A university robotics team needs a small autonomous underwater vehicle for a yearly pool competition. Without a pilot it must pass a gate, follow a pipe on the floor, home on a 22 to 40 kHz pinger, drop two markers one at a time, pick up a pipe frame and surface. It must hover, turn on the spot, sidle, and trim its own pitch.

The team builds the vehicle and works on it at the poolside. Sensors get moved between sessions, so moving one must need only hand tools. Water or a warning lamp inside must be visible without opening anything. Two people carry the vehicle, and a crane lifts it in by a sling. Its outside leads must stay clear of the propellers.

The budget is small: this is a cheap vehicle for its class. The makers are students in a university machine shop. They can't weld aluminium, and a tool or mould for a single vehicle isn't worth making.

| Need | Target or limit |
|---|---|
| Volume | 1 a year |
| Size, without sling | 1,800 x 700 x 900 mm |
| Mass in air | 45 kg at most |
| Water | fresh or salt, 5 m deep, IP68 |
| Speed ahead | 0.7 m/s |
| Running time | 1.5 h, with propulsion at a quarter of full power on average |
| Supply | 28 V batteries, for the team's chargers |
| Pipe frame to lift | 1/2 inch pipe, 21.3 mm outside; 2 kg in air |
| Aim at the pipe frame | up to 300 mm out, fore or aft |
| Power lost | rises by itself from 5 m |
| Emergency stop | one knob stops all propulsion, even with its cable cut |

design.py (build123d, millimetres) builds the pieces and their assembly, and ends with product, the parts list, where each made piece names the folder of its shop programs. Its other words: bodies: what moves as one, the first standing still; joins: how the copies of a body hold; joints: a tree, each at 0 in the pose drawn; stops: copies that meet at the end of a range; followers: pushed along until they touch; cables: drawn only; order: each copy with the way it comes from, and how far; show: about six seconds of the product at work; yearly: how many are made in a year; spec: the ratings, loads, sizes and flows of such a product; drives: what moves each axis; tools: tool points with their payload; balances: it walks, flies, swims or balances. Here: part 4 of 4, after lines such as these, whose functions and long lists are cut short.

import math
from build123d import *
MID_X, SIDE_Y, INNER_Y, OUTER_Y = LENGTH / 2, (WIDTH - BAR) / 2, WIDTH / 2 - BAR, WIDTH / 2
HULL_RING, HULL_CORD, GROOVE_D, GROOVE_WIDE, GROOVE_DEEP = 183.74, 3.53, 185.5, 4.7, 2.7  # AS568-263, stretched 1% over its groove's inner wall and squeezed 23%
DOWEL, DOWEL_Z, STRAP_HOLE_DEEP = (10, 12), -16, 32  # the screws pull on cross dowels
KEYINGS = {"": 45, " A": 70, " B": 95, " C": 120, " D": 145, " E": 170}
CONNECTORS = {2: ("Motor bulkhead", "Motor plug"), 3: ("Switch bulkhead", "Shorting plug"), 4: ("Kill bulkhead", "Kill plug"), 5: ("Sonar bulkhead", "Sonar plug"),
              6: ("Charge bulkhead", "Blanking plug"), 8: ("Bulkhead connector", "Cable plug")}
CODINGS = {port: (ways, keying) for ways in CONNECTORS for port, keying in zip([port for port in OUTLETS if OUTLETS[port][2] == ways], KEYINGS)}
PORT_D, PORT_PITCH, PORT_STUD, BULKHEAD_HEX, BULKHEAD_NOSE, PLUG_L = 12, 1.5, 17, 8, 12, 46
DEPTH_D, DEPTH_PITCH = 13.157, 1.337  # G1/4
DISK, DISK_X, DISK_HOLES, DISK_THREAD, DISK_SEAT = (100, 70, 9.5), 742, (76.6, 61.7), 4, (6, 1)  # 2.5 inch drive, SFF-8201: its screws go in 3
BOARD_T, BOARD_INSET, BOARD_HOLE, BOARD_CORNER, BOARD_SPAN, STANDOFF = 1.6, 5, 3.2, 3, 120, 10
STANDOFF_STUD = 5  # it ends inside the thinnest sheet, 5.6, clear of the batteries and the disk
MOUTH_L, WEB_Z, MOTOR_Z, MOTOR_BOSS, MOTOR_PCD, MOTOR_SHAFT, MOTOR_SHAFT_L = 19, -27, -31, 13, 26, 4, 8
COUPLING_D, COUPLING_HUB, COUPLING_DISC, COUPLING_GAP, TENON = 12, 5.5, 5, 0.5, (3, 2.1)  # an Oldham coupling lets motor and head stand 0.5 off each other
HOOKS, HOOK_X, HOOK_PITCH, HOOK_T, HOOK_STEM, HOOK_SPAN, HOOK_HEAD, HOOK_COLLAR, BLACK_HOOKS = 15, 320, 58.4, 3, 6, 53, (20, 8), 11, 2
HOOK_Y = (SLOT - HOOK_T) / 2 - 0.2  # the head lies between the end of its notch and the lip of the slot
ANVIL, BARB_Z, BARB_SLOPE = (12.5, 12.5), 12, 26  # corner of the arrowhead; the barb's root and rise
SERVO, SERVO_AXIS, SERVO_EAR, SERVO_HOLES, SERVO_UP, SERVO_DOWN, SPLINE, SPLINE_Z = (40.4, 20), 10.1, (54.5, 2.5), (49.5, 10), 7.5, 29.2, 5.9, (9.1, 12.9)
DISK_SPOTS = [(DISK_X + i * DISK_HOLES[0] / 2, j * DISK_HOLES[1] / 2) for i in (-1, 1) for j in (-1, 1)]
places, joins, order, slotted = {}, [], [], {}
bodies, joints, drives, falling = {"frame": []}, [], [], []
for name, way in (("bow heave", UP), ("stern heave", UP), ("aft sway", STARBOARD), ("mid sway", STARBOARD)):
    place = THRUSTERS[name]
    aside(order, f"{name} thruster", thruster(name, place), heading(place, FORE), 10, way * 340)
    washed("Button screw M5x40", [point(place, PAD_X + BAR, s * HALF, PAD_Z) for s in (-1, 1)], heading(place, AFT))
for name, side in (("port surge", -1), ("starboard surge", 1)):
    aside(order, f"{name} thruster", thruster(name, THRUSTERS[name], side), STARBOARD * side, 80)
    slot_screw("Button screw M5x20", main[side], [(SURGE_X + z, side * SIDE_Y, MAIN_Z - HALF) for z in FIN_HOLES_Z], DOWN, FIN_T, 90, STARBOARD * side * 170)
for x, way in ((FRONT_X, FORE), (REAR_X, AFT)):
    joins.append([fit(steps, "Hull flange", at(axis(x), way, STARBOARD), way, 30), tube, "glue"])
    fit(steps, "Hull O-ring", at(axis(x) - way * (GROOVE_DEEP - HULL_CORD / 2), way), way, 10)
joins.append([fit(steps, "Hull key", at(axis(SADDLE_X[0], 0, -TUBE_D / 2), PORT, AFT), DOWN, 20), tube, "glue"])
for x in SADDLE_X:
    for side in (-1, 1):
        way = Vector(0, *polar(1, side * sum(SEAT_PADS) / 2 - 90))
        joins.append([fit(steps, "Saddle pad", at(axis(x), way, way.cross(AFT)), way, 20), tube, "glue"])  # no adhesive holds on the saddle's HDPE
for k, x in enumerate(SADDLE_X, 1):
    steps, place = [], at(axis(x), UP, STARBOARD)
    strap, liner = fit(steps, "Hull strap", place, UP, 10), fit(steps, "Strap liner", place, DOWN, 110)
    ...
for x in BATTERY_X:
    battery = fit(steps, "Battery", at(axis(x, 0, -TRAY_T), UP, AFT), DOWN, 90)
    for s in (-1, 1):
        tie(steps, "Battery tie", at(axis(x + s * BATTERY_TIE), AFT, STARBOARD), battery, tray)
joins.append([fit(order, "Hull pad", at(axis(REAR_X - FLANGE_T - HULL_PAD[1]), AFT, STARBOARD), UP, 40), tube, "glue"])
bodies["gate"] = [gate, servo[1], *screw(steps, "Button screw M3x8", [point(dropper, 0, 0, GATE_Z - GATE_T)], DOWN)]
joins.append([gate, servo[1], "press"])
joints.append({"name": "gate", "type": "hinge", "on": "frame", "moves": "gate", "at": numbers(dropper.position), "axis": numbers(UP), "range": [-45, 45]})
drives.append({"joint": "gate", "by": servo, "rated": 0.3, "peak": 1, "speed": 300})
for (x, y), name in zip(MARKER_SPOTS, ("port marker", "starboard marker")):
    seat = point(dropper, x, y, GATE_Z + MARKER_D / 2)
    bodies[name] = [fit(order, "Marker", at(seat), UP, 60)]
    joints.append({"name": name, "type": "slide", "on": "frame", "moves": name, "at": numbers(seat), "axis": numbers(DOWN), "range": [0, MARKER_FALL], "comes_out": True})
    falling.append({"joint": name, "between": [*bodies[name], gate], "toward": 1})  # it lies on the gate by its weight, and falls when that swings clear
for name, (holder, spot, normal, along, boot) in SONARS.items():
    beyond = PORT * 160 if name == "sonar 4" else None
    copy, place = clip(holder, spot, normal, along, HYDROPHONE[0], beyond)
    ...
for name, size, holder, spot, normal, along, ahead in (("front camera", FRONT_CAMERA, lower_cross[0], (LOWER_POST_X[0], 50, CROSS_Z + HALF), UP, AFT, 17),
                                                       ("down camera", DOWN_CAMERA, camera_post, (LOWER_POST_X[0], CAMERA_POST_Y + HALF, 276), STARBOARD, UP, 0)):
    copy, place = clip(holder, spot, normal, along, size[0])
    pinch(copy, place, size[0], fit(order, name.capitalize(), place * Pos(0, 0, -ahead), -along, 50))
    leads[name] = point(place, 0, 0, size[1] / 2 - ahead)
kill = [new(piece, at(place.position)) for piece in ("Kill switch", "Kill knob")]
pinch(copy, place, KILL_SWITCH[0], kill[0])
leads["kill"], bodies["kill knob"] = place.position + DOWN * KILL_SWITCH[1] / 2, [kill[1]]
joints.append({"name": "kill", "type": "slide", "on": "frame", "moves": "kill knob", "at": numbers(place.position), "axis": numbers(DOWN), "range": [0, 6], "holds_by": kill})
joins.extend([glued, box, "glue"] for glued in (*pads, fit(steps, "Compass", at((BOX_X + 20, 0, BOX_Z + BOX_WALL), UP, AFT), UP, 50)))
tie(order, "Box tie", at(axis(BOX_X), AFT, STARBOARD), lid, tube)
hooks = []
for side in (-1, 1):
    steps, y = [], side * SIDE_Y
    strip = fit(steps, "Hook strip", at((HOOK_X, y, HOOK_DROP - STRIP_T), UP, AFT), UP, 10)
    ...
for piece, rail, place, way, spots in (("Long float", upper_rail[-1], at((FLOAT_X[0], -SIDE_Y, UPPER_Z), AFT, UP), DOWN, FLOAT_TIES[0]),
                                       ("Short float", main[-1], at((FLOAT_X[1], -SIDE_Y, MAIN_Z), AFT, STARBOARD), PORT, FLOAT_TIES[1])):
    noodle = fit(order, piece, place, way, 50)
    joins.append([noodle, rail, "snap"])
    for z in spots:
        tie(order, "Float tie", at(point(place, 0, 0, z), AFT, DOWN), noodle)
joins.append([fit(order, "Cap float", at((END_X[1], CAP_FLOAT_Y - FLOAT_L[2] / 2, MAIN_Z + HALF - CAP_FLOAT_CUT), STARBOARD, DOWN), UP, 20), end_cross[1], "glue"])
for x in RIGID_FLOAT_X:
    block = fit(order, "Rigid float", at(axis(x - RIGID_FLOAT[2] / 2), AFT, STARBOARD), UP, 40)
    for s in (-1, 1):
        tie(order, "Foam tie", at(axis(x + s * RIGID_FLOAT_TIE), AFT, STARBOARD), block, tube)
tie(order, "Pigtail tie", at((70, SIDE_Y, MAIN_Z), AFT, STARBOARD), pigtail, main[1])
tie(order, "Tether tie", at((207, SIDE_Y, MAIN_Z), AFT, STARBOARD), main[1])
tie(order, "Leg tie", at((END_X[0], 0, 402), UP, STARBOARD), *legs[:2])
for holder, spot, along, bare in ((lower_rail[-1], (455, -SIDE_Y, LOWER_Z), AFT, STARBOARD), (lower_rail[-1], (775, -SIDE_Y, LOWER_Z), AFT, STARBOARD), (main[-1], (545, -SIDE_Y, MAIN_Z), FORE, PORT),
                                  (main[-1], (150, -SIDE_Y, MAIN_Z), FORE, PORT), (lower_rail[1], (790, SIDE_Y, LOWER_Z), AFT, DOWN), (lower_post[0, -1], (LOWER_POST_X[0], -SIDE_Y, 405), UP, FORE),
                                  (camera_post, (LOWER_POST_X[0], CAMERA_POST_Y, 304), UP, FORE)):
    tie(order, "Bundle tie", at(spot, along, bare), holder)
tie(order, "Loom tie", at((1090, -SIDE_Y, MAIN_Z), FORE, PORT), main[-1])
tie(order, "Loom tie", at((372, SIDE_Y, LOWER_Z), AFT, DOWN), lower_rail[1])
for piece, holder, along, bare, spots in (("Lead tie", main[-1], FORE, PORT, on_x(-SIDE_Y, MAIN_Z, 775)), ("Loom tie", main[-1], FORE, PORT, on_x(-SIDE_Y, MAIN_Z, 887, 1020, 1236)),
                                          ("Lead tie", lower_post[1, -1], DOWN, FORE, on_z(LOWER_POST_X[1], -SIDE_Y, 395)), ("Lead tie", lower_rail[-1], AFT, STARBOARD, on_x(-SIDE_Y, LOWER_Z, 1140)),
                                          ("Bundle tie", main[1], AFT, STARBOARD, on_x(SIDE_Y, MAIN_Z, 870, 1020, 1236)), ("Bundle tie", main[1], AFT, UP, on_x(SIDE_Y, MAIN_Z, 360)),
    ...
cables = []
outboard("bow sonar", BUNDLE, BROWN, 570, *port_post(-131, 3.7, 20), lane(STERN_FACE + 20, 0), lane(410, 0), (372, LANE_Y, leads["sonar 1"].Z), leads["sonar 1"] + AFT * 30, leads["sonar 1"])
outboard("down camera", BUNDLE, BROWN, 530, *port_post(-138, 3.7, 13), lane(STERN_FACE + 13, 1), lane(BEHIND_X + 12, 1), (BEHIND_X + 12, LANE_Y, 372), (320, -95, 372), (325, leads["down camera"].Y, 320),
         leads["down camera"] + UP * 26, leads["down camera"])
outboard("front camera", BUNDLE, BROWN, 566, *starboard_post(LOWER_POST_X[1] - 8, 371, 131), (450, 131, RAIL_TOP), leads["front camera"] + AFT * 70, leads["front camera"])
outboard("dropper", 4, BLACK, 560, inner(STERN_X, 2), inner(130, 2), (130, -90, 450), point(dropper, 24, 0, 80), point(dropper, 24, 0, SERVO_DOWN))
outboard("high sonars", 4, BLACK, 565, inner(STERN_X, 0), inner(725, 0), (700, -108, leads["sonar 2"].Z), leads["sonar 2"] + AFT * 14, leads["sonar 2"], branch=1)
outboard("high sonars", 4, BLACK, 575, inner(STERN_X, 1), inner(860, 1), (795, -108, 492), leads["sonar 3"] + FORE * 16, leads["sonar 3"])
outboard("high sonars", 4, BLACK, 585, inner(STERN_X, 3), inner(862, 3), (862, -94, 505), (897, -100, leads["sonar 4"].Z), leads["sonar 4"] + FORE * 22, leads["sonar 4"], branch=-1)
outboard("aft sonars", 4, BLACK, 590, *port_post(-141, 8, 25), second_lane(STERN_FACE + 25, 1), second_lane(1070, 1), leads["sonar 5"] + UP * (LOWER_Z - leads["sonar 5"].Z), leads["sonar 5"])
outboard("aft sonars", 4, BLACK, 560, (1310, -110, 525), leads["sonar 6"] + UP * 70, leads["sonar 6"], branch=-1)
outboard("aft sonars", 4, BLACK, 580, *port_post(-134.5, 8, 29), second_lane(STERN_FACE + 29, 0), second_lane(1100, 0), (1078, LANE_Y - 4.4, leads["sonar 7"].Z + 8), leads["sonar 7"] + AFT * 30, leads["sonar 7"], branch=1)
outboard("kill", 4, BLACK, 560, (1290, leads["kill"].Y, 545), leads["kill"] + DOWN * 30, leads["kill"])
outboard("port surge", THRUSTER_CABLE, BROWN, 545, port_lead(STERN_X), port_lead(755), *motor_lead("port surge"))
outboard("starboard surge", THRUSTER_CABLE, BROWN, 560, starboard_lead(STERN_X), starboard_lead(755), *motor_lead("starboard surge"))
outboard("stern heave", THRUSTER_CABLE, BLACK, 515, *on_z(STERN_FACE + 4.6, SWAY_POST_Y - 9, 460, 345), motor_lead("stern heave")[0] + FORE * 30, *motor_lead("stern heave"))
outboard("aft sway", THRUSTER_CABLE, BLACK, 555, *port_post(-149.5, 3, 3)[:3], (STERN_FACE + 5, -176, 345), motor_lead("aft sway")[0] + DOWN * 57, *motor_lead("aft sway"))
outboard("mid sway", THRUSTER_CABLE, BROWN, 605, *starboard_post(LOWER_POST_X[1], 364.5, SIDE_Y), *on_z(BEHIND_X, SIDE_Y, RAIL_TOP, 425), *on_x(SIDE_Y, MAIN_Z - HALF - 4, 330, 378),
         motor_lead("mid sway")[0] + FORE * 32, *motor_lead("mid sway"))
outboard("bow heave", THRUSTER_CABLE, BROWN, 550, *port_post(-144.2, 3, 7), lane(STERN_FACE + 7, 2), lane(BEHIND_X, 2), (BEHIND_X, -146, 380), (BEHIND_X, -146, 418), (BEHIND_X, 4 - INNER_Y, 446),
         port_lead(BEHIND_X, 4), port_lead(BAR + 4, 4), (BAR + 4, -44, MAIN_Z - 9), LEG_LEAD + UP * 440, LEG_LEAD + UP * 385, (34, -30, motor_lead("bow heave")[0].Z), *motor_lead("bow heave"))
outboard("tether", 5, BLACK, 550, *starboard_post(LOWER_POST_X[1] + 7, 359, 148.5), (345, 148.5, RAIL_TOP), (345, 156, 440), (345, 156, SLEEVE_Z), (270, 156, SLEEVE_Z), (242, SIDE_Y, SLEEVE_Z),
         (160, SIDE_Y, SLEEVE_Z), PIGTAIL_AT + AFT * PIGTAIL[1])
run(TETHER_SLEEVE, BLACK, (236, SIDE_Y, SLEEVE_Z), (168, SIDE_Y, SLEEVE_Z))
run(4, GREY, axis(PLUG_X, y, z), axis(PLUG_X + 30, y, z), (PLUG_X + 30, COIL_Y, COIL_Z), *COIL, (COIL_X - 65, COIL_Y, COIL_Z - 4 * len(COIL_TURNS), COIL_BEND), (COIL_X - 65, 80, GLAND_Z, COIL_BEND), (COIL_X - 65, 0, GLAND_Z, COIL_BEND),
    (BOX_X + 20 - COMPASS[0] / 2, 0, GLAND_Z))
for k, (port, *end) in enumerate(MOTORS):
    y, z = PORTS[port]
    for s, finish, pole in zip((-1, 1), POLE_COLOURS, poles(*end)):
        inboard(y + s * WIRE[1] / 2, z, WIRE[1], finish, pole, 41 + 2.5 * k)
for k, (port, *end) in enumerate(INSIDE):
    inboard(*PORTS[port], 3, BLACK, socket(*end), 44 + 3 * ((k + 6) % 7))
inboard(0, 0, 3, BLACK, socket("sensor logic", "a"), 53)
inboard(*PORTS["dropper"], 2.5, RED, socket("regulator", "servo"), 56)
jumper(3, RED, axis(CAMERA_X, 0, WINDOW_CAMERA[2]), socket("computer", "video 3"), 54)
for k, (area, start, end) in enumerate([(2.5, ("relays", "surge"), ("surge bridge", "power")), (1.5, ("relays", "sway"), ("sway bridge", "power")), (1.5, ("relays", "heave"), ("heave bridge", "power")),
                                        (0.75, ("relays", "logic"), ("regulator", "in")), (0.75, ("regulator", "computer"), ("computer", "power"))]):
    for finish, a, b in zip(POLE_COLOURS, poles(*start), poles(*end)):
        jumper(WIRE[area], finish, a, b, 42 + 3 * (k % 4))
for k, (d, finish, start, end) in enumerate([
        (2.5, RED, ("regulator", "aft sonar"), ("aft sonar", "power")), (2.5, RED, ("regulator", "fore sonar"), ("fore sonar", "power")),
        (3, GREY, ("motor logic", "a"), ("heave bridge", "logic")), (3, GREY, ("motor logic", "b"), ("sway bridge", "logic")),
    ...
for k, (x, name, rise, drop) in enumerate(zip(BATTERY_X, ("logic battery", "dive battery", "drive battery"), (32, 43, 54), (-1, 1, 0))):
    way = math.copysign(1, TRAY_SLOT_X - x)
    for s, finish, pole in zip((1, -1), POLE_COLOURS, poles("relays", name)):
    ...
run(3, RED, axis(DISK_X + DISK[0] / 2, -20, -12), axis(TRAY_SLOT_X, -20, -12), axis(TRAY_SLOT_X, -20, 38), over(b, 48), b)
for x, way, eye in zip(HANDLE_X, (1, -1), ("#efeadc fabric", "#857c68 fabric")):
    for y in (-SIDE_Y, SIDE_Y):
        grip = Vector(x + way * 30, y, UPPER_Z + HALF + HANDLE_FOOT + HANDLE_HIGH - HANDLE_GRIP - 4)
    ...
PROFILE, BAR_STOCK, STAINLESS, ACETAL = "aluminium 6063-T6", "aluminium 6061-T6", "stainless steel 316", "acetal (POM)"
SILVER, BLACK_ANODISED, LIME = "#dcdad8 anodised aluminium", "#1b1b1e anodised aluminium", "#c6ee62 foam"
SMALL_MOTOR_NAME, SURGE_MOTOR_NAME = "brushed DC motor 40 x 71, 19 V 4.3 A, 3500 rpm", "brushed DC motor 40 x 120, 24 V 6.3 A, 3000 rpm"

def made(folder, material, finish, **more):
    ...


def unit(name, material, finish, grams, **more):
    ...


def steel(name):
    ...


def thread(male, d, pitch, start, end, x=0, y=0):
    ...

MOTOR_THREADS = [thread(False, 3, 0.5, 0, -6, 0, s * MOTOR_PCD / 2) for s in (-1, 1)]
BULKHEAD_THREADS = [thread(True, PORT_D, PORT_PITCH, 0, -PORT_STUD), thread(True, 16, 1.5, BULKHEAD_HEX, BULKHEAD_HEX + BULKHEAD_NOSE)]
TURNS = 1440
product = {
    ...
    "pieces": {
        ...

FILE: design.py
        "Nut bar": made("nut_bar", BAR_STOCK, BLACK_ANODISED),
        "Surge nozzle": made("surge_nozzle", "PETG", "black plastic"),
        "White hook": made("hook", ACETAL, "white plastic"),
        "Black hook": made("hook", ACETAL, "black plastic"),
        "Hook strip": made("hook_strip", ACETAL, "white plastic"),
        "Clip 40": made("clip_40", "PETG", "#c9a883 plastic"),
        "Clip 25": made("clip_25", "PETG", "#c9a883 plastic"),
        "Dropper body": made("dropper_body", ACETAL, "white plastic"),
        "Marker gate": made("marker_gate", ACETAL, "white plastic"),
        "Long float": made("long_float", "foam", LIME),
        "Short float": made("short_float", "foam", LIME),
        "Cap float": made("cap_float", "foam", LIME),
        "Box pad": made("box_pad", "foam", "#6f8040 foam"),
        "Hull pad": made("hull_pad", "foam", "#f4f4f0 foam"),
        "Rigid float": made("rigid_float", "foam", "#8fb8dc foam"),
        "Tapping screw 2.9x13": steel("TAPPING 2.9x13"),
        "Lock nut M5": steel("ISO7040 M5"),
        "Lock nut M6": steel("ISO7040 M6"),
        "Drive pin": steel("ISO2338 2x12"),
        "Marker": steel("BALL 20"),
        "Cross dowel": unit("cross dowel barrel nut M5, 10 x 12, slotted, stainless", STAINLESS, "stainless steel", 5.8, threads=[thread(False, 5, 0.8, DOWEL[0] / 2, -DOWEL[0] / 2)]),
        "Washer M5": steel("ISO7089 M5"),
        "Large washer M6": unit("large washer ISO 7093 M6, 6.4 x 18 x 1.6", STAINLESS, "stainless steel", 2.8),
        "Strap liner": unit("self-adhesive solid neoprene strip 20 x 3, 40 Shore A, 245 long", "neoprene rubber", "#8c8c90 rubber", 19),
        "Saddle pad": unit("self-adhesive solid neoprene strip 20 x 3, 40 Shore A, 48 long", "neoprene rubber", "#8c8c90 rubber", 3.8),
        "Relief valve": unit("pressure relief valve M12 x 1.5 with O-ring, opens at 0.1 bar", "aluminium", BLACK_ANODISED, 11, threads=[thread(True, PORT_D, PORT_PITCH, 0, -PORT_STUD)]),
        "Bearing inner ring": {"bought": "BEARING 696"},
        "Bearing outer ring": {"bought": "BEARING 696"},
        "Can O-ring": {"bought": "ORING 38x2", "material": "rubber NBR"},
        "Hull O-ring": {"bought": f"ORING {HULL_RING}x{HULL_CORD}", "material": "silicone", "finish": "#e05548 rubber"},
        "Cable gland": {"bought": "GLAND M12", "material": "PA6", "finish": "black plastic"},
        "Gland seal": unit("flat sealing ring for gland M12, 12 x 16 x 1.5", "rubber NBR", "black rubber", 0.2),
        "Gland nut": unit("gland locknut M12 x 1.5", "PA6", "black plastic", 1, threads=[thread(False, PORT_D, PORT_PITCH, 0, 2.8)]),
        "T-nut": unit("slide-in T-nut M5 for 1 inch profile", "stainless steel 316", "stainless steel", 5, threads=[thread(False, 5, 0.8, 1, -4)]),
        "Thumb screw M6x25": unit("nylon knurled screw M6 x 25, head 16", "PA6", "white plastic", 2.3, threads=[thread(True, 6, 1, 0, -25)]),
        "Handle foot": unit("aluminium round spacer M6 x 20, plain, outside 15", "aluminium", "plain aluminium", 8),
        "Standoff": unit("male-female hexagon standoff M3 x 10 + 5, 5.5 across flats, aluminium", "aluminium", "plain aluminium", 0.7, threads=[thread(True, 3, 0.5, -0.75, -STANDOFF_STUD), thread(False, 3, 0.5, STANDOFF, 4)]),
        "Shaft seal": unit("pressure-rated rotary shaft seal 6 x 19 x 5, 5 bar at 3500 rpm, stainless spring, greased", "rubber FKM", "black rubber", 2.7),
        "Coupling hub": unit("Oldham coupling hub 12, bore 4, 1 N m", "aluminium", "plain aluminium", 1.6, threads=[{**thread(False, 3, 0.5, 0, 0), "from": [COUPLING_D / 2, 0, -COUPLING_HUB / 2], "to": [MOTOR_SHAFT / 2, 0, -COUPLING_HUB / 2]}]),
        "Coupling disc": unit("Oldham coupling disc 12, 1 N m", ACETAL, "black plastic", 0.6),
        "Shaft circlip": unit("shaft circlip DIN 471 6 x 0.7, groove 5.7 x 0.8", "spring steel", "blackened spring steel", 0.14, flexible=True),
        "Bore ring": unit("lugless retaining ring for bore 15, groove 15.7 x 1.1", "spring steel", "blackened spring steel", 0.45, flexible=True),
        "Small motor stator": unit(SMALL_MOTOR_NAME, "steel", "zinc steel", 340, threads=MOTOR_THREADS),
        "Small motor rotor": unit(SMALL_MOTOR_NAME, "steel", "copper", 140),
        "Surge motor stator": unit(SURGE_MOTOR_NAME, "steel", "zinc steel", 560, threads=MOTOR_THREADS),
        "Surge motor rotor": unit(SURGE_MOTOR_NAME, "steel", "copper", 240),

        **{CONNECTORS[ways][0] + keying: unit(f"wet-mate bulkhead connector M12 x 1.5 with O-ring, {ways} ways, second key at {KEYINGS[keying]} degrees, 300 V 10 A", "aluminium", SILVER, 15,
                                              threads=BULKHEAD_THREADS) for ways, keying in CODINGS.values()},
        **{CONNECTORS[ways][1] + keying: unit(f"wet-mate {CONNECTORS[ways][1].lower()} with locking sleeve, {ways} ways, second key at {KEYINGS[keying]} degrees, 300 V 10 A", "PA6",
                                              "#c4262e plastic" if port == "main switch" else "black plastic", 16, threads=[thread(False, 16, 1.5, 0, BULKHEAD_NOSE - 1)])
           for port, (ways, keying) in CODINGS.items()},
        "Depth sensor": unit("pressure sensor G1/4 with O-ring, 0 to 2 bar, 5 V", "stainless steel 316", "stainless steel", 48, threads=[thread(True, DEPTH_D, DEPTH_PITCH, 0, -PORT_STUD)]),
        "Battery": unit("lithium-ion battery pack 7S3P of 18650 cells, 28 V 7.5 Ah, with protection board, thermistor, 30 A fuse, silicone leads of 4 mm2 and a charge lead of 0.5 mm2 fused at 5 A", "PVC", "#a09aa4 plastic", 1100),
        "Computer": unit("EPIC single-board computer with frame grabber and heat sink, 12 V 20 W", "FR4", "#22282a plastic", 420),
        "Hard drive": unit("2.5 inch hard drive, 5 V 2 W", "aluminium", "plain aluminium", 105, threads=[thread(False, 3, 0.5, 0, -DISK_THREAD, x - DISK_X, y) for x, y in DISK_SPOTS]),
        "Hydrophone": unit("potted hydrophone, 10 to 60 kHz", "polyurethane", "#c4262e plastic", 95),
        "Hydrophone boot": unit("potted hydrophone, 10 to 60 kHz", "polyurethane", "black plastic", 6),
        "Front camera": unit("underwater bullet camera 40 x 66, 12 V 1.5 W", "aluminium", "black paint", 140),
        "Down camera": unit("underwater bullet camera 25 x 70, 12 V 1.5 W", "aluminium", "black paint", 70),
        "Window camera": unit("miniature camera 30 x 30 with foot, 12 V 1 W", "aluminium", "black paint", 30),
        "Kill switch": unit("sealed latching push-pull stop switch, two poles, gold contacts, IP68, 48 V 2 A", "PA6", "black plastic", 45),
        "Kill knob": unit("sealed latching push-pull stop switch, two poles, gold contacts, IP68, 48 V 2 A", "PA6", "#d8404a plastic", 14),
        "Tether plug": unit("wet-mate inline Ethernet connector with dummy plug", "neoprene", "black plastic", 30),
        "Servo case": unit("waterproof hobby servo standard 55 g, 5 V, 1 N m", "PA6-GF30", "black plastic", 54),
        "Servo output": unit("waterproof hobby servo standard 55 g, 5 V, 1 N m", "brass", "brass", 1.2, threads=[thread(False, 3, 0.5, -SPLINE_Z[1], 6 - SPLINE_Z[1])]),
        "Box": unit("watertight gasketed case 176 x 104 x 58 with latched lid", "PC", "black plastic", 150),
        "Box lid": unit("watertight gasketed case 176 x 104 x 58 with latched lid", "PC", "#d6d0d8 plastic", 110),
        "Compass": unit("inertial unit with compass, 5 V 0.4 W", "aluminium", "#2f6fb0 paint", 50),
        "Strip tie": unit("cable tie 4.8 x 160, nylon, 220 N", "PA6", "white plastic", 1),
        "Bundle tie": unit("cable tie 4.8 x 160, nylon, 220 N", "PA6", "black plastic", 1),
        "Lead tie": unit("cable tie 4.8 x 160, nylon, 220 N", "PA6", "black plastic", 1),
        "Loom tie": unit("cable tie 4.8 x 160, nylon, 220 N", "PA6", "white plastic", 1),
        "Pigtail tie": unit("cable tie 4.8 x 160, nylon, 220 N", "PA6", "white plastic", 1),
        "Tether tie": unit("cable tie 4.8 x 160, nylon, 220 N", "PA6", "white plastic", 1),
        "Leg tie": unit("cable tie 4.8 x 190, nylon, 220 N", "PA6", "black plastic", 1.2),
        "Float tie": unit("cable tie 4.8 x 290, nylon, 220 N", "PA6", "#eef4d8 plastic", 1.7),
        "Battery tie": unit("cable tie 4.8 x 430, nylon, 220 N", "PA6", "black plastic", 2.5),
        "Box tie": unit("cable tie 4.8 x 760, nylon, 220 N", "PA6", "black plastic", 5.5),
        "Foam tie": unit("cable tie 4.8 x 760, nylon, 220 N", "PA6", "black plastic", 5.5),
    },
    "bodies": bodies,
    "joins": joins,
    "joints": joints,
    "stops": [{"joint": "kill", "at": 0, "between": kill}, {"joint": "kill", "at": 6, "between": kill}],
    "followers": falling,
    "drives": drives,
    "tools": [{"on": hook, "at": [HOOK_X + HOOKS // 2 * HOOK_PITCH, side * SIDE_Y + HOOK_Y, BARB_Z], "payload_kg": 1} for hook, side in zip(hooks, (-1, 1))],
    "balances": True,
    "cables": cables,
    "order": order,
    "show": [{"move": {"bow heave": -TURNS, "stern heave": -TURNS}, "seconds": 1, "steady": True},
             {"move": {"port surge": TURNS, "starboard surge": -TURNS, "bow heave": -2 * TURNS, "stern heave": -2 * TURNS}, "seconds": 1.4, "steady": True},
             {"move": {"mid sway": -TURNS, "aft sway": -0.8 * TURNS}, "seconds": 1, "steady": True},
             {"move": {"gate": -45}, "seconds": 0.8}, {"move": {"gate": 45}, "seconds": 1},
             {"move": {"bow heave": -TURNS, "stern heave": -TURNS, "gate": 0}, "seconds": 1, "steady": True}],
    "spec": {"grams": 36000,
             "size": [1540, 574, 778], "volts": 28, "run_hours": 1.5, "ip": 68},
}
